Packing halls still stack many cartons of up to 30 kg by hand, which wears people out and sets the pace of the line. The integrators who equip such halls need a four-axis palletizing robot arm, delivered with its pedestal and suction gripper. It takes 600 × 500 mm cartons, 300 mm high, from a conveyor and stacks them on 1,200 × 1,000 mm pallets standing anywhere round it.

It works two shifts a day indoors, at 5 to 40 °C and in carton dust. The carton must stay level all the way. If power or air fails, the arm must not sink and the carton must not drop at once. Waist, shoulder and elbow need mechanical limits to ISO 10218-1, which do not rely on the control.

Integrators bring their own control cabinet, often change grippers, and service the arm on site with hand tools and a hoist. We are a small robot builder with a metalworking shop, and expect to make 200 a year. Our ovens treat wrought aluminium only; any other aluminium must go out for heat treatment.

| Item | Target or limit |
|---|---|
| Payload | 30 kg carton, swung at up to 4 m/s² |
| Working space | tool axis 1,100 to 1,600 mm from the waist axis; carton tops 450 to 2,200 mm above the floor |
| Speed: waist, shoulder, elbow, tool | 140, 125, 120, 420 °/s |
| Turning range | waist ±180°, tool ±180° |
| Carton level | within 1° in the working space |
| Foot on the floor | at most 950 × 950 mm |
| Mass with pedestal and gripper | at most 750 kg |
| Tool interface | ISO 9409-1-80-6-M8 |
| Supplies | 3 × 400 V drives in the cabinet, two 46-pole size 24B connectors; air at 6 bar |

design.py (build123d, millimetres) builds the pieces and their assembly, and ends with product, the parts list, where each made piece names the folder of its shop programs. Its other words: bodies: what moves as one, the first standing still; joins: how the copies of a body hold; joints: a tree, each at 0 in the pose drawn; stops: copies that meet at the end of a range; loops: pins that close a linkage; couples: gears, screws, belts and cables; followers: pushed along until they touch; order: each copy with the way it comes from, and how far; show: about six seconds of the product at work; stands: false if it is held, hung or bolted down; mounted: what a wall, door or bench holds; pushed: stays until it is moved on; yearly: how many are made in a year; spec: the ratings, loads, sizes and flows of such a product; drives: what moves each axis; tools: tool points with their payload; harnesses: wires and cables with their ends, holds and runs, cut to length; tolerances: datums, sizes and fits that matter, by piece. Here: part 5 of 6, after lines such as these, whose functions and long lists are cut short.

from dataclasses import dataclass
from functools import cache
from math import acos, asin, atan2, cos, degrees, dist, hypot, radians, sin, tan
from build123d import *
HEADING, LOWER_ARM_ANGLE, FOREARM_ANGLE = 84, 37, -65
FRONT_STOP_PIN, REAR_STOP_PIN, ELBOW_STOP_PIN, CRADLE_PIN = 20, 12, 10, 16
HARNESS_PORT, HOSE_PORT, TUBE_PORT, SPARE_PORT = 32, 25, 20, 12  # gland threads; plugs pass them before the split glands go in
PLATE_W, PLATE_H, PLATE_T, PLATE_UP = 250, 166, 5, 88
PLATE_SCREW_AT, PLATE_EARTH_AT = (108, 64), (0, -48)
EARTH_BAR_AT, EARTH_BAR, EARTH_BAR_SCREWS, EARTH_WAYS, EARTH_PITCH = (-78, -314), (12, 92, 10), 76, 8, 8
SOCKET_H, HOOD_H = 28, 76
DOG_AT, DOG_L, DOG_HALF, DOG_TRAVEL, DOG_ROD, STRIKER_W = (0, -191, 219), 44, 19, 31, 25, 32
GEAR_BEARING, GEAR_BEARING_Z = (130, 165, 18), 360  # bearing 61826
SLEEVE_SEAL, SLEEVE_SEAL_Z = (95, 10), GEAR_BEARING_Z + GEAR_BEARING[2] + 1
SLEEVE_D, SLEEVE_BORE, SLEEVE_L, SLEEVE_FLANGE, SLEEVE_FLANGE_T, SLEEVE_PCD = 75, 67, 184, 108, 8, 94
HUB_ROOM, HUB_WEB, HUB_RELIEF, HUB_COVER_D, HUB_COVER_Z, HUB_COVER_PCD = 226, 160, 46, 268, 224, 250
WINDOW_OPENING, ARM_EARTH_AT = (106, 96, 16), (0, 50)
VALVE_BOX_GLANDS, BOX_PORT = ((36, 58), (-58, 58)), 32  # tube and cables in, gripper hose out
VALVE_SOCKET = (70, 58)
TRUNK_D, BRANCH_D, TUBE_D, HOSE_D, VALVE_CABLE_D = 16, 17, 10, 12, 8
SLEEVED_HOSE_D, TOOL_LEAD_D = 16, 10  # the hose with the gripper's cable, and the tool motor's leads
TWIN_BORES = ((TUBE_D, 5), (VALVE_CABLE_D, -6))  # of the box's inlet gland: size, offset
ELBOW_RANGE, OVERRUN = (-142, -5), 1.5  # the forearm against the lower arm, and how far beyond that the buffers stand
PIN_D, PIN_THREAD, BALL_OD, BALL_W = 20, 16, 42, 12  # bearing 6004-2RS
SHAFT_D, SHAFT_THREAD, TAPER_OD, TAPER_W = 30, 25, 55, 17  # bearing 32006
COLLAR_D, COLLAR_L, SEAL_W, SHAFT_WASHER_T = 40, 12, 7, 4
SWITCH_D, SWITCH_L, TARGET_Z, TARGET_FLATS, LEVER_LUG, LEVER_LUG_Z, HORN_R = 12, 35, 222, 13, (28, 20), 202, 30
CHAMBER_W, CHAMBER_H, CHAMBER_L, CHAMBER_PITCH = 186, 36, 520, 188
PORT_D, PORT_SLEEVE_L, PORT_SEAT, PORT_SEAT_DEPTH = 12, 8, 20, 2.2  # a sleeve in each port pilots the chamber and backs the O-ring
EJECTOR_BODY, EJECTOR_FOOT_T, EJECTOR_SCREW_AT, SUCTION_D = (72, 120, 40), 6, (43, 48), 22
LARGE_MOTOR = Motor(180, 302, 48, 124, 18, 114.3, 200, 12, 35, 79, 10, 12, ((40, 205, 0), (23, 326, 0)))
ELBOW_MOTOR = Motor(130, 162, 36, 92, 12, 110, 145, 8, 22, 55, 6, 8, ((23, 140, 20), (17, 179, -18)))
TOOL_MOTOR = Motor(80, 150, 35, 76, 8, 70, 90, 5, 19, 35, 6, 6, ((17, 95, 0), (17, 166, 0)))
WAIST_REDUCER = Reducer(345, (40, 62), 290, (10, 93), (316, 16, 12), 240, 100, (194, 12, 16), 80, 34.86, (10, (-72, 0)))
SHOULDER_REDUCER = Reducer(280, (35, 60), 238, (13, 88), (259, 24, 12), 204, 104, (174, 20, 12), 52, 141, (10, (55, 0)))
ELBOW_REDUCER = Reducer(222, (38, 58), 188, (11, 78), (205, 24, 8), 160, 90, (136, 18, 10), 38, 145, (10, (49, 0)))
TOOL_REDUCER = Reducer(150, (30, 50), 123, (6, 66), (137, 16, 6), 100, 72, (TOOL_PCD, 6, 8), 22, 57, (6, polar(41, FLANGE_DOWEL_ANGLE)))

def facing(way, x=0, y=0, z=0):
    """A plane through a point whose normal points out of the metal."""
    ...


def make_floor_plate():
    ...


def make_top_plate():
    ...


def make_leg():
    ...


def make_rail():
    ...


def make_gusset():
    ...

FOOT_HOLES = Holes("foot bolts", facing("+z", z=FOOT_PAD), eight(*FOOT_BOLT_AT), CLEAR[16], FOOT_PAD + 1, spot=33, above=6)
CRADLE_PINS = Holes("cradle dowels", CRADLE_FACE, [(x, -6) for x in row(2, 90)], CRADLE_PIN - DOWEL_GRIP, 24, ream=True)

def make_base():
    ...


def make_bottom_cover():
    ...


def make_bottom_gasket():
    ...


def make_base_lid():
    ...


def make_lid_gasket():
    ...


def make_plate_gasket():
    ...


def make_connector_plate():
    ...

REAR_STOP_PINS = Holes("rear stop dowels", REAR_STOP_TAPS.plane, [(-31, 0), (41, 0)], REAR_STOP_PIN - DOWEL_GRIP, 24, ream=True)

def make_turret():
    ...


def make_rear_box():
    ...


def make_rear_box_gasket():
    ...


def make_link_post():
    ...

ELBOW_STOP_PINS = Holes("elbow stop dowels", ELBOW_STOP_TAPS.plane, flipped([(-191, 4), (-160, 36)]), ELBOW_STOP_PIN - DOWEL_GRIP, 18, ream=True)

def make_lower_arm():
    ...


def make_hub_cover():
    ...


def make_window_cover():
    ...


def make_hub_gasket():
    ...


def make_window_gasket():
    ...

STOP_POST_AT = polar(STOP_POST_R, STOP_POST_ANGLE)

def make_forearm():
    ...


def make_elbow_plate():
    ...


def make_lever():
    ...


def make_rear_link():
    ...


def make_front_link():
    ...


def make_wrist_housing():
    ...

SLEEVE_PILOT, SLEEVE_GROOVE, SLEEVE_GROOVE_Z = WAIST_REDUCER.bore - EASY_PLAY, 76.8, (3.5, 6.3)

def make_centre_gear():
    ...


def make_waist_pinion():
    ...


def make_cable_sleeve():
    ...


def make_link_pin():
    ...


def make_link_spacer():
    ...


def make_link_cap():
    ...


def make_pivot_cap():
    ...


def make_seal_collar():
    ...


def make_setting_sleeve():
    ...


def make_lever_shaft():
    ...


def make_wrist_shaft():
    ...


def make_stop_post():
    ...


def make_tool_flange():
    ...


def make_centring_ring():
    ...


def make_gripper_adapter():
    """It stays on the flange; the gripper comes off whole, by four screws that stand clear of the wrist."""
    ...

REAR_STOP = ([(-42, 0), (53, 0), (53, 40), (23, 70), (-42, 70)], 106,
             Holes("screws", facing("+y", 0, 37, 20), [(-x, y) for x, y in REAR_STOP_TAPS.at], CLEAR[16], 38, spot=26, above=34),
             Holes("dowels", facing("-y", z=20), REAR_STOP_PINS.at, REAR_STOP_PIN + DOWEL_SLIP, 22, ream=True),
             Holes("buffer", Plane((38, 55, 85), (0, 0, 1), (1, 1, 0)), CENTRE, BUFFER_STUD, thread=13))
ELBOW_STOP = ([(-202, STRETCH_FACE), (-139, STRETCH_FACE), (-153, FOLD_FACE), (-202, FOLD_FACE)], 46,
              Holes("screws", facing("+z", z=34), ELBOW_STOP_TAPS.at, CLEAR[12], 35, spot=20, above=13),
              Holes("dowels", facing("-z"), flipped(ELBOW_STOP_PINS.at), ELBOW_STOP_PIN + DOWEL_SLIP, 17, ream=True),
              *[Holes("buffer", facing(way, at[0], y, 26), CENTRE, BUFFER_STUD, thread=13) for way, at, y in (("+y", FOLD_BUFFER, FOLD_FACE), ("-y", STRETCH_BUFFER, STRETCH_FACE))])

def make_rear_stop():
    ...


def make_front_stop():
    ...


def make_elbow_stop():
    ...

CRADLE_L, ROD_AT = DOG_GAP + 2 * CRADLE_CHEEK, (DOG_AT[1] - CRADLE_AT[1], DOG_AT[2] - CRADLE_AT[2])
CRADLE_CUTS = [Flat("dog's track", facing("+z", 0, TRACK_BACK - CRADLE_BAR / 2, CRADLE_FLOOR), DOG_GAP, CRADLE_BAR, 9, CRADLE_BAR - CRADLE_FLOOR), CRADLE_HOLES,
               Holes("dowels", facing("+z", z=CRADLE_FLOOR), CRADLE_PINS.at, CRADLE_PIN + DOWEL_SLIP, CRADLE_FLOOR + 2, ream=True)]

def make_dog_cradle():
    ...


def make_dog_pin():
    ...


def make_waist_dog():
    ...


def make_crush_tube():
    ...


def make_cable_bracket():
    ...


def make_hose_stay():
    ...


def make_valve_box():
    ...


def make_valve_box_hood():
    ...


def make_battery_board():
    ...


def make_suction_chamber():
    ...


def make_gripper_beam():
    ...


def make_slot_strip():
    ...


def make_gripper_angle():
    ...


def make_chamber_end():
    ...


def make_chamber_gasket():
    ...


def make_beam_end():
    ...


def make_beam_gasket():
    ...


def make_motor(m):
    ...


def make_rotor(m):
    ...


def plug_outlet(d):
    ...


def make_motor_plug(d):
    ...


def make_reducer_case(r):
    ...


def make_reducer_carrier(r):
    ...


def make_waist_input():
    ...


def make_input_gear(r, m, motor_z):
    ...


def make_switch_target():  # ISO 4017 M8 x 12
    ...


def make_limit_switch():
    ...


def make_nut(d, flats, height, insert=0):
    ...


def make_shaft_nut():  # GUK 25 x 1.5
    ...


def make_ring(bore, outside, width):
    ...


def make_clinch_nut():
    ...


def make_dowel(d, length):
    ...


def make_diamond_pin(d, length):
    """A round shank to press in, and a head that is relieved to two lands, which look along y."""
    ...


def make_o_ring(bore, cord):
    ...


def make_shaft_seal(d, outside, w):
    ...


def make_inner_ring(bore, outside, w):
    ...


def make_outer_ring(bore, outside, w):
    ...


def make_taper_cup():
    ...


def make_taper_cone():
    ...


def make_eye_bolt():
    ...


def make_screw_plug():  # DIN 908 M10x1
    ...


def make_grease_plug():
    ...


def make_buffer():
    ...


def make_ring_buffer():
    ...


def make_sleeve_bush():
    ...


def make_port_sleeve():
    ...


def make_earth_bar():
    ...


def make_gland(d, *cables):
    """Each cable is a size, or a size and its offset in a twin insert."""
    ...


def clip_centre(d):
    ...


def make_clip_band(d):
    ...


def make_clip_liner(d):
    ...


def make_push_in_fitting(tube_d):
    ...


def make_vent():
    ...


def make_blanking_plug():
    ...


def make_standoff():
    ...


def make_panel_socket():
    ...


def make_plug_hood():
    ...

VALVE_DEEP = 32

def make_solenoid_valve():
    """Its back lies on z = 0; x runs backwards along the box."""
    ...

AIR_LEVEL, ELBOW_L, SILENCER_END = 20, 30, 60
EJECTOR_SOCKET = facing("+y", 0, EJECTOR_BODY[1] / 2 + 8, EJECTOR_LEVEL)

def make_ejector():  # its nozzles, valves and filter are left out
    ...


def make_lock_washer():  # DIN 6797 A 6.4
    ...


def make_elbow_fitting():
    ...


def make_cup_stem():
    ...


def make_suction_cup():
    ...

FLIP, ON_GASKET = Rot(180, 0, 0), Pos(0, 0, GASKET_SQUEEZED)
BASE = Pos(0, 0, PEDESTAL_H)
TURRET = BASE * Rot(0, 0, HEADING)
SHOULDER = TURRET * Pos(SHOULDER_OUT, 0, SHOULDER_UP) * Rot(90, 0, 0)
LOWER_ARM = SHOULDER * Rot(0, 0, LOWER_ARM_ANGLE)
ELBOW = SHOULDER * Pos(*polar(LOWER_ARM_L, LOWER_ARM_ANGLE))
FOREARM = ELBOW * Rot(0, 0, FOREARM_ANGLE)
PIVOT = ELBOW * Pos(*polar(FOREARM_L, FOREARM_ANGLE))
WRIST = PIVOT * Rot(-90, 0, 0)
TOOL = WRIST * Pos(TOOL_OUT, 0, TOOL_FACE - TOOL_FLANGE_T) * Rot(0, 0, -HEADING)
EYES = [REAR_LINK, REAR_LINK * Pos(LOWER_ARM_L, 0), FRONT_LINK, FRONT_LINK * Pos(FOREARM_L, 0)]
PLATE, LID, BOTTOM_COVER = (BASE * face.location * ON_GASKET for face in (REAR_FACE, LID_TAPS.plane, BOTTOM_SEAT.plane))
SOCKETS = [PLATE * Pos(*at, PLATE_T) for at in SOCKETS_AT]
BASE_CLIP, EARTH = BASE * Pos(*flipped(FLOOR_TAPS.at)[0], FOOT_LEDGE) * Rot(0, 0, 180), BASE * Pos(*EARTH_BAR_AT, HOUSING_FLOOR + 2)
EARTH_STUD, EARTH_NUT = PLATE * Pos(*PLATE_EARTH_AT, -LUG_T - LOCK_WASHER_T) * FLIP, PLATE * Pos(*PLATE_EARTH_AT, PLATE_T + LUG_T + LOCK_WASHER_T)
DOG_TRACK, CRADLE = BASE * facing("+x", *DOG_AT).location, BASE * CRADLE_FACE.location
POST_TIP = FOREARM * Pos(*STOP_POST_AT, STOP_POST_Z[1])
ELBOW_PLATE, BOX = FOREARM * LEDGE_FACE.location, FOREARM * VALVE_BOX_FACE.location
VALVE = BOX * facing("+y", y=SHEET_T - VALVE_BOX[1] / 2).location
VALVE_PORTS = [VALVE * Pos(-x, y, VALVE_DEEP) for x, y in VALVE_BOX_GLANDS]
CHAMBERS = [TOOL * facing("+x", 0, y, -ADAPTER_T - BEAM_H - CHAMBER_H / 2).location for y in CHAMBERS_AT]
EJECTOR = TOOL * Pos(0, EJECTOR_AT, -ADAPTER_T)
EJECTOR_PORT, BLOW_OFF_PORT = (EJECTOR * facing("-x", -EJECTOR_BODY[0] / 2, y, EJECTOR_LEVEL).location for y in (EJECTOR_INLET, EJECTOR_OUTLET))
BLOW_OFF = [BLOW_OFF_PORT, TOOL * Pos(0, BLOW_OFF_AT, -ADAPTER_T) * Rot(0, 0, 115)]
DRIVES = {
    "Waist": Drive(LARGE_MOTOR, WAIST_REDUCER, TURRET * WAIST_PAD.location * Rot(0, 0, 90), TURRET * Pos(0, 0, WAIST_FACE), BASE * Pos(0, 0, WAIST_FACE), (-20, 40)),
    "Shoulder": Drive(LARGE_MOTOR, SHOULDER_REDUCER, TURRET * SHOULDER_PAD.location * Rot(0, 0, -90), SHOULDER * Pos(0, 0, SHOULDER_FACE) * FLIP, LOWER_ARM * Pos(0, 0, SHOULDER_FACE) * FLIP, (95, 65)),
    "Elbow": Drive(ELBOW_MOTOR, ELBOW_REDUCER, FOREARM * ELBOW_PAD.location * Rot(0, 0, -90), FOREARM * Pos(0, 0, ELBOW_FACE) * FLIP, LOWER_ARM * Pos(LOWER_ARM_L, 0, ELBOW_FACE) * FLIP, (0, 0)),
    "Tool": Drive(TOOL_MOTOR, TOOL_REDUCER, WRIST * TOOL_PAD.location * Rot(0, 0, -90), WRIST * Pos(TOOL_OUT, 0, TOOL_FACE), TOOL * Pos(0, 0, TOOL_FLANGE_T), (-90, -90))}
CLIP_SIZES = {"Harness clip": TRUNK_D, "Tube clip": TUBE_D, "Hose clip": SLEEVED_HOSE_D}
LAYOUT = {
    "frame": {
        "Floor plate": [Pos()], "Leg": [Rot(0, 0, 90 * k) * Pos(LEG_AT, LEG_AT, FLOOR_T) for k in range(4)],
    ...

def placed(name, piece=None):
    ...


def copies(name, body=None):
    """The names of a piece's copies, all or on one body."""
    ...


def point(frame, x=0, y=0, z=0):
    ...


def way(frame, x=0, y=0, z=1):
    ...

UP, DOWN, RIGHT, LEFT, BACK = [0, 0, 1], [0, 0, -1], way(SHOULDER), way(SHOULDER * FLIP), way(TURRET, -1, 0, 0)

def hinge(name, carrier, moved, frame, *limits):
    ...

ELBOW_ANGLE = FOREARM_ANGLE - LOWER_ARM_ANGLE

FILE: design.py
# The ranges are those of each joint alone; waist, shoulder and elbow have a buffer beyond each end. As on other palletizers, the controller couples
# shoulder and elbow: it holds the forearm between 33 degrees above level, where the front parallelogram is 17 degrees from flat and its link carries
# 2 kN, and 105 below, where it clears the tool motor; the linkage stop and its switch stand behind both limits. The tool axis turns 360 degrees
# each way from where the hose's ends are nearest; a palletizing program uses 180, and beyond that the hose's loop winds round the wrist.
JOINTS = [
    hinge("waist", "frame", "turret", DRIVES["Waist"].case_at, 90 - 180 - HEADING, 90 + 180 - HEADING),
    hinge("shoulder", "turret", "lower arm", SHOULDER, 0 - LOWER_ARM_ANGLE, 135 - LOWER_ARM_ANGLE) | {"after": {"elbow": 0}},  # its drive holds the other joint
    hinge("elbow", "lower arm", "forearm", ELBOW, *[end - ELBOW_ANGLE for end in ELBOW_RANGE]) | {"after": {"shoulder": 0}},
    hinge("wrist pivot", "forearm", "wrist", PIVOT), hinge("tool", "wrist", "gripper", TOOL, HEADING - 180 - 360, HEADING - 180 + 360),
    hinge("lever pivot", "lower arm", "lever", ELBOW), hinge("rear link pivot", "turret", "rear link", EYES[0]), hinge("front link pivot", "lever", "front link", EYES[2]),
    hinge("centre gear", "turret", "centre gear", DRIVES["Waist"].case_at),
    hinge("waist dog", "frame", "waist dog", DOG_TRACK, -DOG_TRAVEL, DOG_TRAVEL) | {"type": "slide"},
    *[hinge(f"{name.lower()} rotor", carrier, f"{name.lower()} rotor", DRIVES[name].motor_at) for name, carrier in zip(DRIVES, ("turret", "turret", "forearm", "wrist"))]]


def reduction(follower, name, sign):
    return {"follows": follower, "drive": name.lower(), "ratio": sign * DRIVES[name].reducer.ratio, "between": [f"{name} reducer input-1", f"{name} reducer carrier-1"], "unit": True}


# ---------------------------------------------------------------- Order of assembly
def put(what, direction, travel=70):
    return {"put": copies(what) if isinstance(what, str) else list(what), "from": direction, "travel": travel}


def each(name, body, which=slice(None), travel=60, sign=1):
    """Copies that come in along their own axes."""
    steps = {}
    for copy, at in list(zip(copies(name, body), LAYOUT[body][name]))[which]:
        steps.setdefault(tuple(way(at, z=sign)), []).append(copy)
    return [put(names, list(direction), travel) for direction, names in steps.items()]


def group(name, first, *steps):
    return {"group": name, "steps": [{"put": first}, *steps]}


def reducer_parts(name):
    return [f"{name} reducer case-1", f"{name} reducer carrier-1"]


def motor_group(name, gear):
    """The gear is keyed and screwed to the shaft on the bench, so a motor goes in and comes out on its four screws."""
    side = way(DRIVES[name].motor_at, z=-1)
    return group(f"{name.lower()} motor", [f"{name} motor-1", f"{name} rotor-1"], put(f"{name} motor O-ring", side, 90), put(gear, side, 90), put(f"{name} shaft screw", side, 150))


def fit_drive(name):
    """The reducer goes in from one side, the motor from the other."""
    motor_side, reducer_side = way(DRIVES[name].motor_at), way(DRIVES[name].motor_at, z=-1)
    return [put([f"@{name.lower()} reducer"], reducer_side, 160), put(f"{name} case screw", reducer_side, 100),
            put([f"@{name.lower()} motor"], motor_side, 330), put(f"{name} motor screw", motor_side, 60)]


def fit_plugs(name):
    return [put(f"{name} {use} plug", way(at), 25) for use, at in zip(("power", "encoder"), DRIVES[name].plugs())]


def fill_eye(k):
    outer, inner, out = copies("Link bearing outer ring"), copies("Link bearing inner ring"), way(EYES[k])
    return [*[put([outer[i], inner[i]], out, 40) for i in (2 * k, 2 * k + 1)], put([f"Link pin-{k + 1}"], out, 110), put([f"Link cap-{k + 1}"], out, 20),
            put(copies("Link cap screw")[4 * k:4 * k + 4], out, 25), put([f"Link spacer-{k + 1}"], way(EYES[k], z=-1), 85)]


CLIP_BOLT = ("Bracket clip screw", "Bracket clip nut")


def fit_clip(name, body, travel=20, fasteners=("Clip screw",)):
    bands = zip(copies(name, body), copies(f"{name} liner", body), LAYOUT[body][name])
    return [*[put([band, liner], way(at), travel) for band, liner, at in bands], *[step for fastener in fasteners for step in each(fastener, body, travel=travel)]]


def fit_base_bolts(name, lift):
    """They go in from the side, under the turret's flange."""
    return [{"put": [copy], "path": [[0, 0, lift], [2 * x, 2 * y, 0]]} for copy, (x, y) in zip(copies(name), FOOT_HOLES.at)]


def fit_tapers(body, cones):
    return [put([cup, cone], side, 45) for cup, cone, side in zip(copies("Taper bearing cup", body), copies("Taper bearing cone", cones), (LEFT, RIGHT))]


# Each reducer is greased from the motor's side and drained beyond its carrier: at the base's right side, under the hub cover, through the lever's
# shaft, and in the middle of the tool flange. The taper bearings are packed before their caps go on; the grease is no piece
ORDER = [
    {"put": ["Floor plate-1"]}, put("Leg", UP),
    *[put(copies("Rail")[2 * k:2 * k + 2], way(Rot(0, 0, 90 * k), 0, 1, 0), 120) for k in range(4)],
    *[put(copies("Gusset")[2 * k:2 * k + 2], way(Rot(0, 0, 90 * k), 1, 0, 0.2)) for k in range(4)], put("Top plate", UP), put("Base dowel", UP),
    *[group(f"{name.lower()} reducer", reducer_parts(name), put(f"{name} O-ring", way(d.case_at), 130)) for name, d in DRIVES.items() if name != "Waist"],
    *[motor_group(name, "Waist pinion" if name == "Waist" else f"{name} reducer input") for name in DRIVES],
    group("sleeve", ["Cable sleeve-1"], put("Sleeve O-ring", UP, 200), *each("Sleeve bush", "frame", travel=20)),
    group("waist reducer", [*reducer_parts("Waist"), "Waist reducer input-1"], put("Waist O-ring", UP), put("Centre gear", UP), put("Centre gear screw", UP),
          put(["Gear bearing outer ring-1", "Gear bearing inner ring-1"], UP), put(["@sleeve"], DOWN, 200), put("Sleeve screw", DOWN)),
    group("base", ["Base-1"], *[put(name, UP) for name in ("Cradle dowel", "Dog cradle", "Cradle screw", "Crush tube", "Dog buffer", "Waist dog")],
          put("Dog pin", way(DOG_TRACK), CRADLE_L + 10), *each("Dog pin screw", "frame"),
          *[step for name in ("Carrier dowel", "Port O-ring", "Grease plug") for step in each(name, "frame")],
          put("Earth bar", UP, 180), *each("Earth lock washer", "frame", slice(2), 180), *each("Earth screw", "frame", slice(2), 180)),
    group("waist", ["Turret-1"], put("Sleeve seal", DOWN, 150), put(["@waist reducer"], DOWN, 180), put("Waist case screw", DOWN), put(["@base"], DOWN), put("Waist carrier screw", DOWN, 270),
          put("Bottom gasket", DOWN), put("Bottom cover", DOWN), put("Bottom cover screw", DOWN)),
    put(["@waist"], UP), *fit_base_bolts("Base washer", 30), *fit_base_bolts("Base bolt", 70),
    put(["@waist motor"], UP, 340), put("Waist motor screw", UP, 60), *each("Grease plug", "turret", travel=20), *fit_drive("Shoulder"),
    put("Post dowel", RIGHT), put("Link post", RIGHT), put("Post screw", RIGHT), put("Eye bolt", UP),
    put("Front stop dowel", RIGHT), put("Front stop", RIGHT), put("Front stop screw", RIGHT, 90), *each("Buffer", "turret", slice(1, 2), 20),
    group("lower arm", ["Lower arm-1"], *[step for name in ("Carrier O-ring", "Carrier dowel", "Elbow stop dowel") for step in each(name, "lower arm")]),
    put(["@lower arm"], RIGHT, 200), put("Shoulder carrier washer", RIGHT, 90), put("Shoulder carrier screw", RIGHT, 120), *each("Grease plug", "lower arm", travel=80), put("Elbow stop", LEFT), put("Elbow stop screw", LEFT), *each("Buffer", "lower arm", travel=20),
    group("forearm", ["Forearm-1"], *each("Grease plug", "forearm", travel=90), *fit_drive("Elbow"), *fit_tapers("forearm", "wrist"),
          *each("Pivot seal", "forearm", sign=-1), *each("Seal collar", "wrist")),
    put(["@forearm"], LEFT, 100), put("Elbow carrier washer", RIGHT), put("Elbow carrier screw", RIGHT, 80), put("Lever shaft", RIGHT), put("Lever shaft screw", RIGHT), *each("Seal collar", "lower arm", travel=80),
    group("tool flange", ["Tool flange-1"], *[step for name in ("Carrier O-ring", "Flange dowel", "Grease plug") for step in each(name, "gripper")]),
    group("wrist", ["Wrist housing-1"], *each("Grease plug", "wrist"), *fit_drive("Tool"), put(["@tool flange"], DOWN), put("Tool carrier screw", DOWN), put("Tool dowel", DOWN)),
    put(["@wrist"], way(FOREARM, 1, 0, 0), 160), put("Wrist shaft", LEFT, 210), put("Setting sleeve", RIGHT), *each("Shaft nut", "wrist"),
    *each("Pivot cap", "wrist"), *each("Pivot cap screw", "wrist", travel=25),
    group("stop post", ["Stop post-1"], put("Limit switch", RIGHT), put("Post buffer", RIGHT)), put(["@stop post"], RIGHT),
    group("lever", ["Lever-1"], *fit_tapers("lever", "lower arm"), *each("Pivot seal", "lever", sign=-1), *each("Switch target", "lever")), put(["@lever"], RIGHT, 90),
    *each("Shaft washer", "lower arm"), *each("Shaft nut", "lower arm"), *each("Pivot cap", "lever"), *each("Pivot cap screw", "lever"),
    group("rear link", ["Rear link-1"], *fill_eye(0), *fill_eye(1)), put(["@rear link"], LEFT, 72),
    group("front link", ["Front link-1"], *fill_eye(2), *fill_eye(3)), put(["@front link"], RIGHT, 90),
    *[step for name in ("Link washer", "Link nut") for body in ("turret", "lever", "wrist") for step in each(name, body, travel=35)],
    put("Rear stop dowel", UP), put("Rear stop", UP), put("Rear stop screw", UP, 90), *each("Buffer", "turret", slice(1), 20),
    group("valve box", ["Valve box-1"], *each("Clinch nut", "forearm", travel=10)), put(["@valve box"], way(BOX)), put("Valve box screw", way(BOX), 150),
    group("valve", ["Solenoid valve-1"], *each("Push-in fitting", "forearm", slice(1)), *each("Hose fitting", "forearm")), put(["@valve"], way(BOX), 120), put("Valve screw", RIGHT, 20),
    # The gripper is built and leak-tested on the bench: the angles are set flush with the beam, and the upright screws draw the seals shut
    group("chambers", copies("Suction chamber"), put("Slot strip", way(CHAMBERS[0]), CHAMBER_L + 10),
          *[step for name in ("Chamber gasket", "Chamber end", "Chamber end screw") for step in each(name, "gripper")], put(copies("Cup stem") + copies("Suction cup"), DOWN, 20)),
    group("gripper", ["Gripper beam-1"], put("Port sleeve", DOWN), put(copies("Port O-ring", "gripper"), DOWN), put("Gripper angle", UP),
          *[step for name in ("Angle side screw", "Beam gasket", "Beam end", "Beam end screw", "Blanking screw", "Beam dowel", "Ejector O-ring", "Ejector", "Ejector screw",
                              "Hose fitting", "Elbow fitting") for step in each(name, "gripper")],
          put(["@chambers"], DOWN), put("Angle foot screw", UP), *each("Screw plug", "gripper"), put("Hose stay", UP), put("Stay screw", UP)),
    group("adapter", ["Gripper adapter-1"], put("Centring ring", UP)), put(["@adapter"], DOWN), put("Adapter screw", DOWN), put(["@gripper"], DOWN), put("Beam screw", UP, 40),
    put("Standoff", BACK), put("Battery board", BACK), put("Board screw", BACK),
    group("connector plate", ["Connector plate-1"], *each("Earth lock washer", "frame", slice(2, 3)), *each("Earth screw", "frame", slice(2, 3)),
          *each("Earth lock washer", "frame", slice(3, 4)), *each("Earth nut", "frame")),
    put("Plate gasket", way(PLATE)), put(["@connector plate"], way(PLATE)), put("Cover screw", way(PLATE)), *[put([f"Panel socket-{k}", f"Plug hood-{k}"], way(PLATE)) for k in (1, 2)], put("Socket screw", way(PLATE)),
    *each("Earth lock washer", "lower arm", slice(1), 90), put("Arm earth screw", RIGHT, 90), put("Hub gasket", RIGHT), put("Window gasket", LEFT, 30), put("Rear box gasket", BACK, 90),
    *[step for name in DRIVES for step in fit_plugs(name)],
    # Harnesses and hoses are drawn in now, through the open castings and the loose covers; then clips, covers and glands close on them
    *fit_clip("Harness clip", "frame", 180), *fit_clip("Tube clip", "turret"), *fit_clip("Tube clip", "forearm", 150), *fit_clip("Hose clip", "wrist"), *fit_clip("Hose clip", "gripper", fasteners=CLIP_BOLT),
    group("cable bracket", ["Cable bracket-1"], *fit_clip("Harness clip", "turret", fasteners=CLIP_BOLT)),
    put(["@cable bracket"], BACK, 120), put("Bracket screw", BACK),
    put("Hub cover", RIGHT), put("Window cover", LEFT, 30), *each("Earth lock washer", "lower arm", slice(1, None), 25), *each("Arm cover screw", "lower arm", travel=25),
    *each("Harness gland", "lower arm", travel=20), *each("Tube gland", "lower arm", travel=20),
    put("Elbow plate", LEFT, 170), put("Elbow plate screw", LEFT, 30), *each("Push-in fitting", "forearm", slice(1, 2)), *each("Harness gland", "turret", travel=20),
    *[step for name in ("Harness gland", "Hose gland", "Lead gland", "Valve cable gland", "Box tube gland", "Box hose gland", "Gland nut", "Port cap") for step in each(name, "forearm", travel=20)],
    *[{"put": [copy], "path": [[0, 0, 7], [0, -220, 0]]} for copy in ("Lid gasket-1", "Base lid-1")], put("Base lid screw", UP), put("Rear box", BACK, 90), put("Rear box screw", BACK),
    group("hood", ["Valve box hood-1"], *each("Box vent", "forearm"), *each("Box blanking plug", "forearm"), *each("Small gland nut", "forearm", travel=20)), put(["@hood"], way(BOX), 140), *each("Hood screw", "forearm", travel=20)]

# ---------------------------------------------------------------- Wiring
# The control cabinet is left out. It holds the four servo drives on 3 x 400 V, a 24 V 5 A supply with a relay for each brake, the gripper's three
# outputs and two inputs, and the stop circuit: its button or the linkage's limit switch drops the drives' contactor and the brakes.
#   X1, power:  waist 7.5 A (19 A peak), shoulder 9.5 A (24 A), elbow 5.5 A (14 A), tool 1.8 A (5.5 A); brakes 24 V, 1 A at most
#   X2, signal: four RS-485 encoders on their drives' 5 V, 0.1 A each, with their screens; shut-off valve 24 V, 0.13 A; ejector 24 V, 0.17 A; limit switch 24 V, 0.05 A
#   Earth: from the leading contacts of X1 and X2 to a bar on the base, and from there to the connector plate, each motor and the lower arm;
#          toothed washers bond that arm's covers
#   Battery board: 3.6 V keeps the turn counts with the cabinet off, through the third pair of each screened encoder cable
# All is insulated for 600 V. The harnesses are made and tested on the bench: those of base, turret and arm plug together in the rear box,
# the switch's lead in the forearm's head, and the wrist's behind the forearm's last slot. Gaskets and glands close base, turret and lower arm.
AXES = {"Waist": ("2.5", 7.5, "turret"), "Shoulder": ("2.5", 9.5, "turret"), "Elbow": ("1.0", 5.5, "arm"), "Tool": ("0.75", 1.8, "arm")}  # mm2, A, harness
HEAVY_DUTY = {"by": "heavy-duty 46", "amps": 16, "mm2": 2.5, "keyed": "coding pins"}
WIRED_AFTER = "Tool encoder plug-1"


def mouth(frame, z=0, **words):
    return {"at": point(frame, z=z), "out": way(frame), **words}


def gland(name, body, k=0, offset=0):
    frame = LAYOUT[body][name][k]
    return {"by": copies(name, body)[k], "at": point(frame, offset, 0, 15), "along": way(frame)}


def clipped(name, body, k=0):
    frame = LAYOUT[body][name][k]
    return {"by": copies(f"{name} liner", body)[k], "at": point(frame, *clip_centre(CLIP_SIZES[name])), "along": way(frame, 0, 1, 0)}


def breakout(frame, at, along):
    return {"at": point(frame, *at), "along": way(frame, *along)}


def run(start, length, end, frame=BASE, *points, **words):
    return {"via": [start, length, *[point(frame, *p) for p in points], end], **words}


def motor_ends(*names):
    return {f"{name} {use}": mouth(plug * Pos(*plug_outlet(size)) * Rot(0, 90, 0), on=f"{name} motor-1", drawn=f"{name} {use} plug-1", by=f"M{size} {poles}", keyed="keyway and lead length")
            for name in names for use, poles, plug, (size, _, _) in zip(("power", "encoder"), (6, 8), DRIVES[name].plugs(), DRIVES[name].motor.sockets)}


def power_cores(k, name, kind="flex"):
    """Net, wire and amps, by the pins of a six-pole servo plug; the third is its leading earth contact."""
    mm2, amps, _ = AXES[name]
    cores = [(f"U{k}", mm2, "brown", amps), (f"V{k}", mm2, "black", amps), ("PE", mm2, "green-yellow", 0), (f"BRAKE{k}+", "0.5", "red", 1), (f"BRAKE{k}-", "0.5", "blue", 1), (f"W{k}", mm2, "grey", amps)]
    return [(net, f"{size} mm2 {kind} 600 V {colour}", load) for net, size, colour, load in cores]


def encoder_cores(k):
    return [(f"ENC{k} +5V", "red"), (f"ENC{k} GND", "black"), (f"SD{k}+", "blue"), (f"SD{k}-", "white"), (f"BAT{k}", "orange"), ("BAT-", "brown"), (f"SCREEN{k}", "grey")]


VALVE_CORES, SWITCH_CORES = [("VALVE", "black"), ("0V", "blue")], [("LIMIT+", "brown"), ("LIMIT-", "blue")]
GRIPPER_CORES = [("+24V", "brown"), ("0V", "blue"), ("SUCK", "white"), ("BLOW", "grey"), ("VACUUM OK", "black"), ("AIR OK", "pink")]
# The plug pairs: kind, body, and where the halves meet, looking away from the base
PAIRS = {"turret power": ("Mega-Fit 2x4", "turret", TURRET * facing("+y", -140, 165, 428).location),
         "turret signal": ("Micro-Fit 2x9", "turret", TURRET * facing("+y", -140, 170, 408).location),
         "arm power": ("Mini-Fit 2x7", "turret", TURRET * facing("-y", -218, 125, 398).location),
         "arm signal": ("Micro-Fit 2x7", "turret", TURRET * facing("-y", -218, 125, 378).location),
         "arm valves": ("Micro-Fit 2x5", "turret", TURRET * facing("-y", -218, 125, 360).location),
         "gripper": ("Micro-Fit 2x3", "forearm", BOX * facing("-x", -10, 0, 100).location),
         "limit": ("Micro-Fit 2x1", "forearm", FOREARM * facing("-x", 196, 84, 30).location),
         "wrist power": ("M12 power 6", "forearm", FOREARM * facing("+x", 795, 36, 2).location),
         "wrist signal": ("M12 8", "forearm", FOREARM * facing("+x", 795, 36, -18).location)}


def halves(side, other, *names):
    return {name: mouth(at * (FLIP if side < 0 else Rot()), by=kind, body=body, mates=f"{other}.{name}", row=way(at, 1, 0, 0))
            for name, (kind, body, at) in PAIRS.items() if name in names}


def cable(kind, d, start, end, cores, first_pins, last_pins, amps=0.1):
    return {"kind": f"{kind} robot cable 600 V", "d": d, "from": start, "to": end, "cores": [[net, str(a), str(b), colour, amps] for (net, colour), a, b in zip(cores, first_pins, last_pins)]}


def connections():
    """Wires and cables of the four harnesses; each connector's pins are filled in turn."""
    wires, cables = ({part: [] for part in ("base", "turret", "arm", "wrist")} for _ in range(2))
    used = {}

    def pins(end, count):
        used[end] = used.get(end, 0) + count
        return list(range(used[end] - count + 1, used[end] + 1))

    def pin(end):
        return f"{end}.{pins(end, 1)[0]}"

    def through_waist(end, cores, joints, screened=False):
        """Each pair passes the waist as a thin cable of its own."""
        kind, d = ("1x2x0.14 screened PTFE", 2.8) if screened else ("1x2x0.14 PTFE", 2.3)
        cables["base"].append(cable(kind, d, "X2", end, cores, pins("X2", len(cores)), joints, 0.2))

    wires["base"] += [["PE", start, pin("earth"), "2.5 mm2 flex 600 V green-yellow"] for start in ("X1.PE", "X2.PE", "plate.1")]
    for k, (name, (_, _, part)) in enumerate(AXES.items(), 1):
        power, signal, cores = f"{part} power", f"{part} signal", encoder_cores(k)
        motor, encoder = ("wrist power", "wrist signal") if name == "Tool" else (f"{name} power", f"{name} encoder")
        for number, ((net, wire, amps), (_, thin, _)) in enumerate(zip(power_cores(k, name), power_cores(k, name, "PTFE flex")), 1):
            joint = pin(signal if part == "turret" and "BRAKE" in net else power)
            wires["base"].append([net, pin("earth" if net == "PE" else "X1"), joint, thin, amps])
            wires[part].append([net, joint, f"{motor}.{number}", wire, amps])
        joints = pins(signal, len(cores))
        wires["base"] += [[net, pin("battery"), f"{signal}.{joint}", f"AWG26 PTFE flex 600 V {colour}", 0.01] for (net, colour), joint in zip(cores[4:6], joints[4:6])]
        through_waist(signal, cores[:2], joints[:2])
        through_waist(signal, cores[2:4] + cores[6:], joints[2:4] + joints[6:], screened=True)
        cables[part].append(cable("3x2x0.14 screened", 4.4, signal, encoder, cores, joints, range(1, 8)))
    bond = pin("arm power")
    wires["base"].append(["PE", pin("earth"), bond, "1.0 mm2 PTFE flex 600 V green-yellow"])
    wires["arm"].append(["PE", bond, "arm earth.1", "1.0 mm2 flex 600 V green-yellow"])
    wires["wrist"] += [[net, f"wrist power.{number}", f"Tool power.{number}", wire, amps] for number, (net, wire, amps) in enumerate(power_cores(4, "Tool"), 1)]
    cables["wrist"].append(cable("3x2x0.14 screened", 4.4, "wrist signal", "Tool encoder", encoder_cores(4), range(1, 8), range(1, 8)))
    for kind, d, end, cores, last in (("2x0.14", 4, "valve", VALVE_CORES, (4, 3)), ("6x0.14", 4.3, "gripper", GRIPPER_CORES, range(1, 7)), ("1x2x0.14", 2.6, "limit", SWITCH_CORES, (1, 2))):
        joints = pins("arm valves", len(cores))
        for k in range(0, len(cores), 2):
            through_waist("arm valves", cores[k:k + 2], joints[k:k + 2])
        cables["arm"].append(cable(kind, d, "arm valves", end, cores, joints, last, 0.2))
    return {part: {"name": part.title(), "after": WIRED_AFTER, "wires": wires[part], "cables": cables[part]} for part in wires}


LOOMS = connections()
# Between the two clips the wires lie loose, so each twists by itself. The 360 mm on the waist's axis take all the twist, 500 degrees a metre at the ends
# of the range; so nothing here is over 2.8 mm across, which bears 640
BASE_HARNESS = LOOMS["base"] | {
    "ends": {**{f"X{k}": mouth(at * FLIP, 10, on=f"Panel socket-{k}", drawn=f"Panel socket-{k}", **HEAVY_DUTY) for k, at in enumerate(SOCKETS, 1)},
             "earth": mouth(EARTH * facing("+x", z=EARTH_BAR[2] / 2).location, EARTH_BAR[0] / 2, on="Earth bar-1", by="ferrule", row=way(EARTH, 0, 1, 0), pitch=EARTH_PITCH),
             "plate": {"on": "Earth screw-3", "by": "ring M6", "at": point(PLATE, *PLATE_EARTH_AT), "out": way(BASE, 0, 0.5, 1), "row": way(EARTH_STUD)},
             "battery": {"board": "Battery board-1", "ref": "J1"}, **halves(-1, "Turret", "turret power", "turret signal"), **halves(-1, "Arm", "arm power", "arm signal", "arm valves")},
    "holds": {"sockets": breakout(BASE, (0, -296, 35), (0, 1, -0.1)), "base": clipped("Harness clip", "frame"), "waist": clipped("Harness clip", "turret"),
              "fork": breakout(TURRET, (-160, 66, 422), (0, 1, 0)), "bend": breakout(TURRET, (-185, 218, 378), (-1, 0, 0))},
    "runs": [run("X1", 130, "sockets"), run("X2", 132, "sockets"), run("earth", 80, "sockets"), run("plate", 115, "sockets"), run("sockets", 44.5, "base", cover="tape"),
             run("base", 780, "waist", BASE, (0, -130, 27), (0, -40, 30), (0, 0, 70), (0, 0, 230), (0, 0, 420), (-3, -35, 458)),
             run("waist", 175, "battery", TURRET, (-185, -30, 428), (-204, -62, 410)), run("waist", 100, "fork"),
             run("fork", 95, "turret power"), run("fork", 105, "turret signal"), run("fork", 170, "bend", TURRET, (-163, 160, 392)),
             run("bend", 100, "arm power"), run("bend", 100, "arm signal"), run("bend", 100, "arm valves")]}
TURRET_HARNESS = LOOMS["turret"] | {
    "ends": {**halves(1, "Base", "turret power", "turret signal"), **motor_ends("Waist", "Shoulder")},
    "holds": {"wing": gland("Harness gland", "turret"), "motors": breakout(TURRET, (-8, 256, 390), (1, 0, 0.1))},
    "runs": [run("turret power", 140, "wing"), run("turret signal", 130, "wing"), run("wing", 50, "motors", cover="sleeve"),
             run("motors", 135, "Shoulder power", cover="sleeve"), run("motors", 185, "Shoulder encoder", cover="sleeve"),
             run("motors", 290, "Waist power", TURRET, (40, 268, 460), (15, 275, 550), cover="sleeve"),
             run("motors", 490, "Waist encoder", TURRET, (45, 290, 470), (-30, 305, 590), (-100, 275, 700), cover="sleeve")]}

ARM_HARNESS = LOOMS["arm"] | {
    "ends": {**halves(1, "Base", "arm power", "arm signal", "arm valves"), **motor_ends("Elbow"), **halves(-1, "Wrist", "wrist power", "wrist signal"), **halves(-1, "Gripper hose", "gripper"),
             "valve": mouth(VALVE * Pos(-VALVE_SOCKET[0], VALVE_SOCKET[1]), VALVE_DEEP + 8, on="Solenoid valve-1", by="M12 4"), **halves(-1, "Switch lead", "limit"),
             "arm earth": {"on": "Arm earth screw-1", "by": "ring M6", "at": point(LOWER_ARM, *ARM_EARTH_AT, HUB_WEB), "out": way(LOWER_ARM, 1, -0.3, 0.3), "row": RIGHT}},
    "holds": {"rear box": breakout(TURRET, (-212, 20, 406), (0.1, -1, 0.2)), "wing": gland("Harness gland", "turret", 1),
              "hub": gland("Harness gland", "lower arm"), "bond": breakout(LOWER_ARM, (70, -9, 186), (1, -0.15, -0.05)),
              "window": gland("Harness gland", "lower arm", 1), "entry": gland("Harness gland", "forearm"),
              "head": breakout(FOREARM, (-74, 84, -46), (0.8, 0.55, -0.2)), "plate": gland("Valve cable gland", "forearm"), "box": gland("Box tube gland", "forearm", 0, TWIN_BORES[1][1]),
              "near": clipped("Tube clip", "forearm", 1), "far": clipped("Tube clip", "forearm", 2)},
    "runs": [run("arm power", 100, "rear box"), run("arm signal", 105, "rear box"), run("arm valves", 115, "rear box"),
             run("rear box", 290, "wing", TURRET, (-185, -55, 422), (-160, -120, 422), (-120, -163, 418), cover="braid"),
             run("wing", 500, "hub", TURRET, (20, -200, 412), (70, -300, 420), (140, -350, 510), (160, -310, 578), cover="grey sleeve"),
             run("hub", 105, "bond", cover="grey sleeve"), run("bond", 95, "arm earth"), run("bond", 390, "window", LOWER_ARM, (200, -30, 180), (340, -50, 180), cover="grey sleeve"),
             run("window", 650, "entry", LOWER_ARM, (385, -70, -20), (410, -90, -120), (510, -45, -90), cover="grey sleeve"),
             run("entry", 310, "head", FOREARM, (-70, -88, -48), (-110, -10, -48), cover="braid"),
             run("head", 138, "Elbow power", FOREARM, (-15, 104, -60), (16, 104, -95), cover="sleeve"), run("head", 150, "Elbow encoder", FOREARM, (-28, 98, -90), cover="sleeve"),
             run("head", 345, "plate", FOREARM, (0, 118, -20), (95, 68, 0), (120, 25, -20)), run("plate", 290, "box", FOREARM, (150, 50, -150), (145, 170, -160)),
             run("box", 85, "valve"), run("box", 120, "gripper"), run("head", 440, "limit", FOREARM, (0, 116, -6), (120, 80, -20), (250, 84, -4)),
             run("head", 460, "near", FOREARM, (0, 112, -34), (200, 80, -15), cover="sleeve"), run("near", 270, "far", cover="sleeve"),
             run("far", 138, "wrist power", cover="sleeve"), run("far", 144, "wrist signal")]}
WRIST_HARNESS = LOOMS["wrist"] | {
    "ends": {**halves(1, "Arm", "wrist power", "wrist signal"), **motor_ends("Tool")},
    "holds": {"tip": gland("Lead gland", "forearm"), "tool": breakout(WRIST, (85, -95, 135), (1, 0.3, 0))},
    "runs": [run("wrist power", 160, "tip", FOREARM, (910, 30, 2), cover="sleeve"), run("wrist signal", 180, "tip", FOREARM, (915, 30, -12)),
             run("tip", 352, "tool", WRIST, (-30, -140, 130), (30, -130, 135), cover="sleeve"),
             run("tool", 80, "Tool power", cover="sleeve"), run("tool", 79, "Tool encoder", cover="sleeve")]}
SWITCH_LEAD = {"name": "Switch lead", "after": WIRED_AFTER, "ends": {**halves(1, "Arm", "limit"), "switch": mouth(POST_TIP * FLIP, SWITCH_L, on="Limit switch-1", by="lead")},
               "runs": [run("limit", 230, "switch", FOREARM, (*STOP_POST_AT, 60), (*STOP_POST_AT, 120))], "cables": [cable("1x2x0.14", 2.6, "limit", "switch", SWITCH_CORES, (1, 2), (1, 2))]}


def cabinet_cable(k, name, kind, d, length, floor, *points):  # ready-made, pin to pin with X1 or X2; the cores are not listed
    return {"name": name, "ends": {"hood": mouth(SOCKETS[k - 1], SOCKET_H + HOOD_H + 30, on=f"Panel socket-{k}", drawn=f"Plug hood-{k}", **HEAVY_DUTY),
                                   "cabinet": {"by": "open", "at": [*floor, d / 2 + 2], "out": [1, 0, 0]}},
            "runs": [run("hood", length, "cabinet", Pos(), *points)], "cables": [{"kind": kind, "d": d, "from": "hood", "to": "cabinet"}]}


# Air at 6 bar passes the shut-off valve to the ejector, which empties the beam's middle cell, the chambers and the cups in 0.3 s. The flow valve of a
# cup that finds no carton shuts; the others stay wide open. The carton covers 80 cups, which hold 1040 N at -25 kPa on the most open liner
# (0.26 l/min a kPa each) and 1600 N on a tight one. The arm lifts once the vacuum switch closes, and swings a carton at 4 m/s2 at most, which asks
# 530 N; either switch stops it. The suction valve keeps its state without power, and the non-return valve shuts if the air fails. The blue tube on
# the beam blows the carton off in 0.3 s.
def air_line(name, kind, d, ends, holds, *runs):
    return {"name": name, "after": WIRED_AFTER, "ends": {end: {"by": "fitting", "fitted_in_place": True, **words} for end, words in zip(("in", "out"), ends)}, "holds": holds, "runs": list(runs),
            "cables": [{"kind": kind, "d": d, "from": "in", "to": "out"}]}


VALVE_IN, VALVE_OUT = (mouth(at, 6, on=fitting) for at, fitting in zip(VALVE_PORTS, ("Push-in fitting-1", "Hose fitting-1")))
GRIPPER_HOSE = air_line(
    "Gripper hose", "black PU hose 12x8", HOSE_D, (VALVE_OUT, mouth(EJECTOR_PORT, 6, on="Hose fitting-2")),
    {"box": gland("Box hose gland", "forearm"), "plate": gland("Hose gland", "forearm"), "tip": gland("Hose gland", "forearm", 1), "wrist": clipped("Hose clip", "wrist"),
     "stay": clipped("Hose clip", "gripper")},
    run("in", 117, "box"), run("gripper", 120, "box"), run("box", 350, "plate", FOREARM, (-5, 195, -190), (60, 135, -220), (115, 65, -180), cover="sleeve"),
    run("plate", 920, "tip", FOREARM, (170, 35, 0), (600, 0, 5), (840, -5, -10), cover="sleeve"),
    run("tip", 400, "wrist", WRIST, (-60, -150, 120), (10, -195, 40), (75, -202, 45), cover="sleeve"),
    run("wrist", 1200, "stay", WRIST, (230, -240, 160), (420, -240, 200), (510, -60, 160), (455, 140, 60), (410, 210, -60), cover="sleeve"),
    run("stay", 86, "out"), run("stay", 150, "ejector"))
GRIPPER_HOSE["ends"] |= {**halves(1, "Arm", "gripper"), "ejector": mouth(EJECTOR * EJECTOR_SOCKET.location, on="Ejector-1", by="M12 8", exit=way(EJECTOR_PORT))}
GRIPPER_HOSE["cables"].append(cable("6x0.14", 4.3, "gripper", "ejector", GRIPPER_CORES, range(1, 7), range(1, 7), 0.2))
HARNESSES = [
    BASE_HARNESS, TURRET_HARNESS, ARM_HARNESS, WRIST_HARNESS, SWITCH_LEAD, GRIPPER_HOSE,
    cabinet_cable(1, "Power cable", "grey motor cable", 24, 1330, (-380, -470), (-55, -610, 1040), (-55, -630, 880), (-55, -580, 520), (-70, -520, 200), (-200, -480, 30)),
    cabinet_cable(2, "Signal cable", "black encoder cable", 16, 1270, (-380, -432), (55, -585, 1040), (40, -555, 850), (-90, -455, 400), (-230, -432, 60)),
    {"name": "Earth lead", "ends": {"stud": {"on": "Earth screw-3", "by": "ring M6", "at": point(PLATE, *PLATE_EARTH_AT, PLATE_T), "out": DOWN, "row": way(PLATE)},
                                    "cabinet": {"by": "open", "at": [120, -440, 6], "out": [-1, 0, 0]}},
     "runs": [run("stud", 1130, "cabinet", Pos(), (0, -440, 900), (0, -440, 120))], "wires": [["PE", "stud.1", "cabinet.1", "10 mm2 green-yellow"]]},
    air_line("Air supply", "blue PU hose 10x6.5", TUBE_D, ({"by": "open", "at": [-60, 60, 20], "out": UP}, VALVE_IN),
             {"post": clipped("Tube clip", "turret"), "hub": gland("Tube gland", "lower arm"), "window": gland("Tube gland", "lower arm", 1),
              "head": clipped("Tube clip", "forearm"), "box": gland("Box tube gland", "forearm", 0, TWIN_BORES[0][1])},
             run("in", 2140, "post", Pos(), (-60, 60, 380), (0, -60, 520), (80, -330, 640), (300, -350, 770), (460, -270, 960), (440, -230, 1200), (300, -200, 1360)),
             run("post", 510, "hub", TURRET, (0, -290, 380), (130, -370, 420), (185, -330, 535)),
             run("hub", 520, "window", LOWER_ARM, (45, -55, 184), (220, -90, 180), (390, -85, 185)),
             run("window", 745, "head", LOWER_ARM, (425, -75, -20), (430, -100, -135), (520, -35, -105), (620, 75, -60), (710, 145, -25)),
             run("head", 540, "box", FOREARM, (-128, 85, -55), (-55, 140, -106), (50, 132, -106), (105, 120, -150), (95, 175, -185)), run("box", 117, "out")),
    air_line("Blow-off tube", "blue PU hose 10x6.5", TUBE_D, [mouth(at * facing("+x", z=AIR_LEVEL).location, ELBOW_L - 16, on=f"Elbow fitting-{k}") for k, at in enumerate(BLOW_OFF, 1)], {},
             run("in", 425, "out", TOOL, (-66, 90, 8), (-80, 0, 8), (-60, -110, 12)))]

if __name__ == "__main__":
    assembly = Compound(children=[
        *placed("Floor plate", make_floor_plate()),  # Floor plate
        *placed("Leg", make_leg()),  # Leg
        *placed("Rail", make_rail()),  # Rail
        *placed("Gusset", make_gusset()),  # Gusset
        *placed("Top plate", make_top_plate()),  # Top plate
        *placed("Base dowel", make_dowel(12, 30)),  # Base dowel
        *placed("Base", make_base()),  # Base
        *placed("Base washer", make_ring(17, 30, 3)),  # Base washer
        *placed("Base bolt"),  # Base bolt
        *placed("Bottom gasket", make_bottom_gasket()),  # Bottom gasket
        *placed("Bottom cover", make_bottom_cover()),  # Bottom cover
        *placed("Bottom cover screw"),  # Bottom cover screw
        *placed("Lid gasket", make_lid_gasket()),  # Lid gasket
        *placed("Plate gasket", make_plate_gasket()),  # Plate gasket
        *placed("Base lid", make_base_lid()),  # Base lid
        *placed("Base lid screw"),  # Base lid screw
        *placed("Connector plate", make_connector_plate()),  # Connector plate
        *placed("Cover screw"),  # Cover screw
        *placed("Panel socket", make_panel_socket()),  # Panel socket
        *placed("Plug hood", make_plug_hood()),  # Plug hood
        *placed("Socket screw"),  # Socket screw
        *placed("Harness clip", make_clip_band(TRUNK_D)),  # Harness clip
        *placed("Harness clip liner", make_clip_liner(TRUNK_D)),  # Harness clip liner
        *placed("Clip screw"),  # Clip screw
        *placed("Earth lock washer", make_lock_washer()),  # Earth lock washer
        *placed("Earth screw"),  # Earth screw
        *placed("Earth nut", make_nut(6, 10, 5.2)),  # Earth nut
        *placed("Earth bar", make_earth_bar()),  # Earth bar
        *placed("Waist dog", make_waist_dog()),  # Waist dog
        *placed("Dog cradle", make_dog_cradle()),  # Dog cradle
        *placed("Cradle dowel", make_dowel(CRADLE_PIN, 40)),  # Cradle dowel
        *placed("Cradle screw"),  # Cradle screw
        *placed("Dog pin", make_dog_pin()),  # Dog pin
        *placed("Dog pin screw"),  # Dog pin screw
        *placed("Crush tube", make_crush_tube()),  # Crush tube
        *placed("Dog buffer", make_ring_buffer()),  # Dog buffer
        *placed("Carrier dowel", make_diamond_pin(10, 20)),  # Carrier dowel
        *placed("Sleeve bush", make_sleeve_bush()),  # Sleeve bush
        *placed("Waist reducer carrier", make_reducer_carrier(WAIST_REDUCER)),  # Waist reducer carrier
        *placed("Waist carrier screw"),  # Waist carrier screw
        *placed("Sleeve O-ring", make_o_ring(SLEEVE_GROOVE - 0.4, 2)),  # Sleeve O-ring
        *placed("Cable sleeve", make_cable_sleeve()),  # Cable sleeve
        *placed("Sleeve screw"),  # Sleeve screw
        *placed("Turret", make_turret()),  # Turret
        *placed("Waist motor", make_motor(LARGE_MOTOR)),  # Waist motor
        *placed("Waist motor screw"),  # Waist motor screw
        *placed("Waist power plug", make_motor_plug(LARGE_MOTOR.sockets[0][0])),  # Waist power plug
        *placed("Waist encoder plug", make_motor_plug(LARGE_MOTOR.sockets[1][0])),  # Waist encoder plug
        *placed("Waist motor O-ring", make_o_ring(LARGE_MOTOR.spigot, 1.5)),  # Waist motor O-ring
        *placed("Waist reducer case", make_reducer_case(WAIST_REDUCER)),  # Waist reducer case
        *placed("Waist O-ring", make_o_ring(WAIST_REDUCER.pilot - 5, 3)),  # Waist O-ring
        *placed("Waist case screw"),  # Waist case screw
        *placed("Shoulder motor", make_motor(LARGE_MOTOR)),  # Shoulder motor
        *placed("Shoulder motor screw"),  # Shoulder motor screw
        *placed("Shoulder power plug", make_motor_plug(LARGE_MOTOR.sockets[0][0])),  # Shoulder power plug
        *placed("Shoulder encoder plug", make_motor_plug(LARGE_MOTOR.sockets[1][0])),  # Shoulder encoder plug
        *placed("Shoulder motor O-ring", make_o_ring(LARGE_MOTOR.spigot, 1.5)),  # Shoulder motor O-ring
        *placed("Shoulder reducer case", make_reducer_case(SHOULDER_REDUCER)),  # Shoulder reducer case
        *placed("Shoulder O-ring", make_o_ring(SHOULDER_REDUCER.pilot - 5, 3)),  # Shoulder O-ring
        *placed("Shoulder case screw"),  # Shoulder case screw
        *placed("Sleeve seal", make_shaft_seal(SLEEVE_D, *SLEEVE_SEAL)),  # Sleeve seal
        *placed("Link post", make_link_post()),  # Link post
        *placed("Post screw"),  # Post screw
        *placed("Post dowel", make_dowel(8, 30)),  # Post dowel
        *placed("Link pin", make_link_pin()),  # Link pin
        *placed("Link spacer", make_link_spacer()),  # Link spacer
        *placed("Link bearing inner ring", make_inner_ring(PIN_D, BALL_OD, BALL_W)),  # Link bearing inner ring
        *placed("Link washer", make_ring(17, 30, 3)),  # Link washer
        *placed("Link nut", make_nut(PIN_THREAD, 24, 14.8, 4.8)),  # Link nut
        *placed("Rear box", make_rear_box()),  # Rear box
        *placed("Rear box gasket", make_rear_box_gasket()),  # Rear box gasket
        *placed("Rear box screw"),  # Rear box screw
        *placed("Battery board", make_battery_board()),  # Battery board
        *placed("Standoff", make_standoff()),  # Standoff
        *placed("Board screw"),  # Board screw
        *placed("Cable bracket", make_cable_bracket()),  # Cable bracket
        *placed("Bracket screw"),  # Bracket screw
        *placed("Bracket clip screw"),  # Bracket clip screw
        *placed("Bracket clip nut", make_nut(6, 10, 5.2)),  # Bracket clip nut
        *placed("Eye bolt", make_eye_bolt()),  # Eye bolt
        *placed("Grease plug", make_grease_plug()),  # Grease plug
        *placed("Rear stop", make_rear_stop()),  # Rear stop
        *placed("Rear stop screw"),  # Rear stop screw
        *placed("Front stop", make_front_stop()),  # Front stop
        *placed("Front stop screw"),  # Front stop screw
        *placed("Front stop dowel", make_dowel(FRONT_STOP_PIN, 70)),  # Front stop dowel
        *placed("Rear stop dowel", make_dowel(REAR_STOP_PIN, 40)),  # Rear stop dowel
        *placed("Buffer", make_buffer()),  # Buffer
        *placed("Harness gland", make_gland(HARNESS_PORT, BRANCH_D)),  # Harness gland
        *placed("Tube clip", make_clip_band(TUBE_D)),  # Tube clip
        *placed("Tube clip liner", make_clip_liner(TUBE_D)),  # Tube clip liner
        *placed("Waist rotor", make_rotor(LARGE_MOTOR)),  # Waist rotor
        *placed("Waist shaft screw"),  # Waist shaft screw
        *placed("Waist pinion", make_waist_pinion()),  # Waist pinion
        *placed("Waist reducer input", make_waist_input()),  # Waist reducer input
        *placed("Centre gear", make_centre_gear()),  # Centre gear
        *placed("Centre gear screw"),  # Centre gear screw
        *placed("Gear bearing inner ring", make_inner_ring(*GEAR_BEARING)),  # Gear bearing inner ring
        *placed("Gear bearing outer ring", make_outer_ring(*GEAR_BEARING)),  # Gear bearing outer ring
        *placed("Shoulder rotor", make_rotor(LARGE_MOTOR)),  # Shoulder rotor
        *placed("Shoulder shaft screw"),  # Shoulder shaft screw
        *placed("Shoulder reducer input", make_input_gear(SHOULDER_REDUCER, LARGE_MOTOR, DRIVES["Shoulder"].motor_z())),  # Shoulder reducer input
        *placed("Lower arm", make_lower_arm()),  # Lower arm
        *placed("Shoulder reducer carrier", make_reducer_carrier(SHOULDER_REDUCER)),  # Shoulder reducer carrier
        *placed("Elbow reducer carrier", make_reducer_carrier(ELBOW_REDUCER)),  # Elbow reducer carrier
        *placed("Shoulder carrier washer", make_ring(13, 24, 2.5)),  # Shoulder carrier washer
        *placed("Shoulder carrier screw"),  # Shoulder carrier screw
        *placed("Elbow carrier washer", make_ring(10.5, 20, 2)),  # Elbow carrier washer
        *placed("Elbow carrier screw"),  # Elbow carrier screw
        *placed("Carrier O-ring", make_o_ring(60, 2)),  # Carrier O-ring
        *placed("Hub cover", make_hub_cover()),  # Hub cover
        *placed("Window cover", make_window_cover()),  # Window cover
        *placed("Hub gasket", make_hub_gasket()),  # Hub gasket
        *placed("Window gasket", make_window_gasket()),  # Window gasket
        *placed("Arm earth screw"),  # Arm earth screw
        *placed("Arm cover screw"),  # Arm cover screw
        *placed("Tube gland", make_gland(TUBE_PORT, TUBE_D)),  # Tube gland
        *placed("Elbow stop", make_elbow_stop()),  # Elbow stop
        *placed("Elbow stop screw"),  # Elbow stop screw
        *placed("Elbow stop dowel", make_dowel(ELBOW_STOP_PIN, 30)),  # Elbow stop dowel
        *placed("Lever shaft", make_lever_shaft()),  # Lever shaft
        *placed("Lever shaft screw"),  # Lever shaft screw
        *placed("Seal collar", make_seal_collar()),  # Seal collar
        *placed("Taper bearing cone", make_taper_cone()),  # Taper bearing cone
        *placed("Shaft washer", make_ring(26, 40, SHAFT_WASHER_T)),  # Shaft washer
        *placed("Shaft nut", make_shaft_nut()),  # Shaft nut
        *placed("Forearm", make_forearm()),  # Forearm
        *placed("Elbow motor", make_motor(ELBOW_MOTOR)),  # Elbow motor
        *placed("Elbow motor screw"),  # Elbow motor screw
        *placed("Elbow power plug", make_motor_plug(ELBOW_MOTOR.sockets[0][0])),  # Elbow power plug
        *placed("Elbow encoder plug", make_motor_plug(ELBOW_MOTOR.sockets[1][0])),  # Elbow encoder plug
        *placed("Elbow motor O-ring", make_o_ring(ELBOW_MOTOR.spigot, 1.5)),  # Elbow motor O-ring
        *placed("Elbow reducer case", make_reducer_case(ELBOW_REDUCER)),  # Elbow reducer case
        *placed("Elbow O-ring", make_o_ring(ELBOW_REDUCER.pilot - 5, 3)),  # Elbow O-ring
        *placed("Elbow case screw"),  # Elbow case screw
        *placed("Elbow plate", make_elbow_plate()),  # Elbow plate
        *placed("Elbow plate screw"),  # Elbow plate screw
        *placed("Hose gland", make_gland(HOSE_PORT, SLEEVED_HOSE_D)),  # Hose gland
        *placed("Lead gland", make_gland(HOSE_PORT, TOOL_LEAD_D)),  # Lead gland
        *placed("Valve cable gland", make_gland(TUBE_PORT, VALVE_CABLE_D)),  # Valve cable gland
        *placed("Box tube gland", make_gland(BOX_PORT, *TWIN_BORES)),  # Box tube gland
        *placed("Box hose gland", make_gland(BOX_PORT, SLEEVED_HOSE_D)),  # Box hose gland
        *placed("Gland nut", make_nut(BOX_PORT, 41, 6)),  # Gland nut
        *placed("Box vent", make_vent()),  # Box vent
        *placed("Box blanking plug", make_blanking_plug()),  # Box blanking plug
        *placed("Port cap", make_blanking_plug()),  # Port cap
        *placed("Stop post", make_stop_post()),  # Stop post
        *placed("Post buffer", make_ring_buffer()),  # Post buffer
        *placed("Limit switch", make_limit_switch()),  # Limit switch
        *placed("Small gland nut", make_nut(12, 17, 5)),  # Small gland nut
        *placed("Valve box", make_valve_box()),  # Valve box
        *placed("Valve box hood", make_valve_box_hood()),  # Valve box hood
        *placed("Valve box screw"),  # Valve box screw
        *placed("Clinch nut", make_clinch_nut()),  # Clinch nut
        *placed("Hood screw"),  # Hood screw
        *placed("Solenoid valve", make_solenoid_valve()),  # Solenoid valve
        *placed("Valve screw"),  # Valve screw
        *placed("Push-in fitting", make_push_in_fitting(TUBE_D)),  # Push-in fitting
        *placed("Hose fitting", make_push_in_fitting(HOSE_D)),  # Hose fitting
        *placed("Taper bearing cup", make_taper_cup()),  # Taper bearing cup
        *placed("Pivot seal", make_shaft_seal(COLLAR_D, TAPER_OD, SEAL_W)),  # Pivot seal
        *placed("Elbow rotor", make_rotor(ELBOW_MOTOR)),  # Elbow rotor
        *placed("Elbow shaft screw"),  # Elbow shaft screw
        *placed("Elbow reducer input", make_input_gear(ELBOW_REDUCER, ELBOW_MOTOR, DRIVES["Elbow"].motor_z())),  # Elbow reducer input
        *placed("Lever", make_lever()),  # Lever
        *placed("Switch target", make_switch_target()),  # Switch target
        *placed("Pivot cap", make_pivot_cap()),  # Pivot cap
        *placed("Pivot cap screw"),  # Pivot cap screw
        *placed("Rear link", make_rear_link()),  # Rear link
        *placed("Link bearing outer ring", make_outer_ring(PIN_D, BALL_OD, BALL_W)),  # Link bearing outer ring
        *placed("Link cap", make_link_cap()),  # Link cap
        *placed("Link cap screw"),  # Link cap screw
        *placed("Front link", make_front_link()),  # Front link
        *placed("Wrist housing", make_wrist_housing()),  # Wrist housing
        *placed("Tool motor", make_motor(TOOL_MOTOR)),  # Tool motor
        *placed("Tool motor screw"),  # Tool motor screw
        *placed("Tool power plug", make_motor_plug(TOOL_MOTOR.sockets[0][0])),  # Tool power plug
        *placed("Tool encoder plug", make_motor_plug(TOOL_MOTOR.sockets[1][0])),  # Tool encoder plug
        *placed("Tool motor O-ring", make_o_ring(TOOL_MOTOR.spigot, 1.5)),  # Tool motor O-ring
        *placed("Tool reducer case", make_reducer_case(TOOL_REDUCER)),  # Tool reducer case
        *placed("Tool O-ring", make_o_ring(TOOL_REDUCER.pilot - 5, 3)),  # Tool O-ring
        *placed("Tool case screw"),  # Tool case screw
        *placed("Wrist shaft", make_wrist_shaft()),  # Wrist shaft
        *placed("Setting sleeve", make_setting_sleeve()),  # Setting sleeve
        *placed("Hose clip", make_clip_band(SLEEVED_HOSE_D)),  # Hose clip
        *placed("Hose clip liner", make_clip_liner(SLEEVED_HOSE_D)),  # Hose clip liner
        *placed("Tool rotor", make_rotor(TOOL_MOTOR)),  # Tool rotor
        *placed("Tool shaft screw"),  # Tool shaft screw
        *placed("Tool reducer input", make_input_gear(TOOL_REDUCER, TOOL_MOTOR, DRIVES["Tool"].motor_z())),  # Tool reducer input
        *placed("Tool reducer carrier", make_reducer_carrier(TOOL_REDUCER)),  # Tool reducer carrier
        *placed("Tool flange", make_tool_flange()),  # Tool flange
        *placed("Tool carrier screw"),  # Tool carrier screw
        *placed("Tool dowel", make_dowel(8, 24)),  # Tool dowel
        *placed("Gripper adapter", make_gripper_adapter()),  # Gripper adapter
        *placed("Flange dowel", make_diamond_pin(6, 12)),  # Flange dowel
        *placed("Centring ring", make_centring_ring()),  # Centring ring
        *placed("Beam dowel", make_dowel(8, 24)),  # Beam dowel
        *placed("Adapter screw"),  # Adapter screw
        *placed("Gripper beam", make_gripper_beam()),  # Gripper beam
        *placed("Beam screw"),  # Beam screw
        *placed("Beam gasket", make_beam_gasket()),  # Beam gasket
        *placed("Beam end", make_beam_end()),  # Beam end
        *placed("Beam end screw"),  # Beam end screw
        *placed("Blanking screw"),  # Blanking screw
        *placed("Ejector", make_ejector()),  # Ejector
        *placed("Ejector screw"),  # Ejector screw
        *placed("Ejector O-ring", make_o_ring(SUCTION_D + 2, 3)),  # Ejector O-ring
        *placed("Elbow fitting", make_elbow_fitting()),  # Elbow fitting
        *placed("Hose stay", make_hose_stay()),  # Hose stay
        *placed("Stay screw"),  # Stay screw
        *placed("Port sleeve", make_port_sleeve()),  # Port sleeve
        *placed("Suction chamber", make_suction_chamber()),  # Suction chamber
        *placed("Chamber gasket", make_chamber_gasket()),  # Chamber gasket
        *placed("Chamber end", make_chamber_end()),  # Chamber end
        *placed("Chamber end screw"),  # Chamber end screw
        *placed("Screw plug", make_screw_plug()),  # Screw plug
        *placed("Slot strip", make_slot_strip()),  # Slot strip
        *placed("Port O-ring", make_o_ring(PORT_D, 3)),  # Port O-ring
        *placed("Gripper angle", make_gripper_angle()),  # Gripper angle
        *placed("Angle foot screw"),  # Angle foot screw
        *placed("Angle side screw"),  # Angle side screw
        *placed("Cup stem", make_cup_stem()),  # Cup stem
        *placed("Suction cup", make_suction_cup()),  # Suction cup
    ])

DOWEL_PAIRS = {"Base": CRADLE_PINS, "Dog cradle": CRADLE_CUTS[2], "Turret": REAR_STOP_PINS, "Rear stop": REAR_STOP[3], "Lower arm": ELBOW_STOP_PINS, "Elbow stop": ELBOW_STOP[3]}
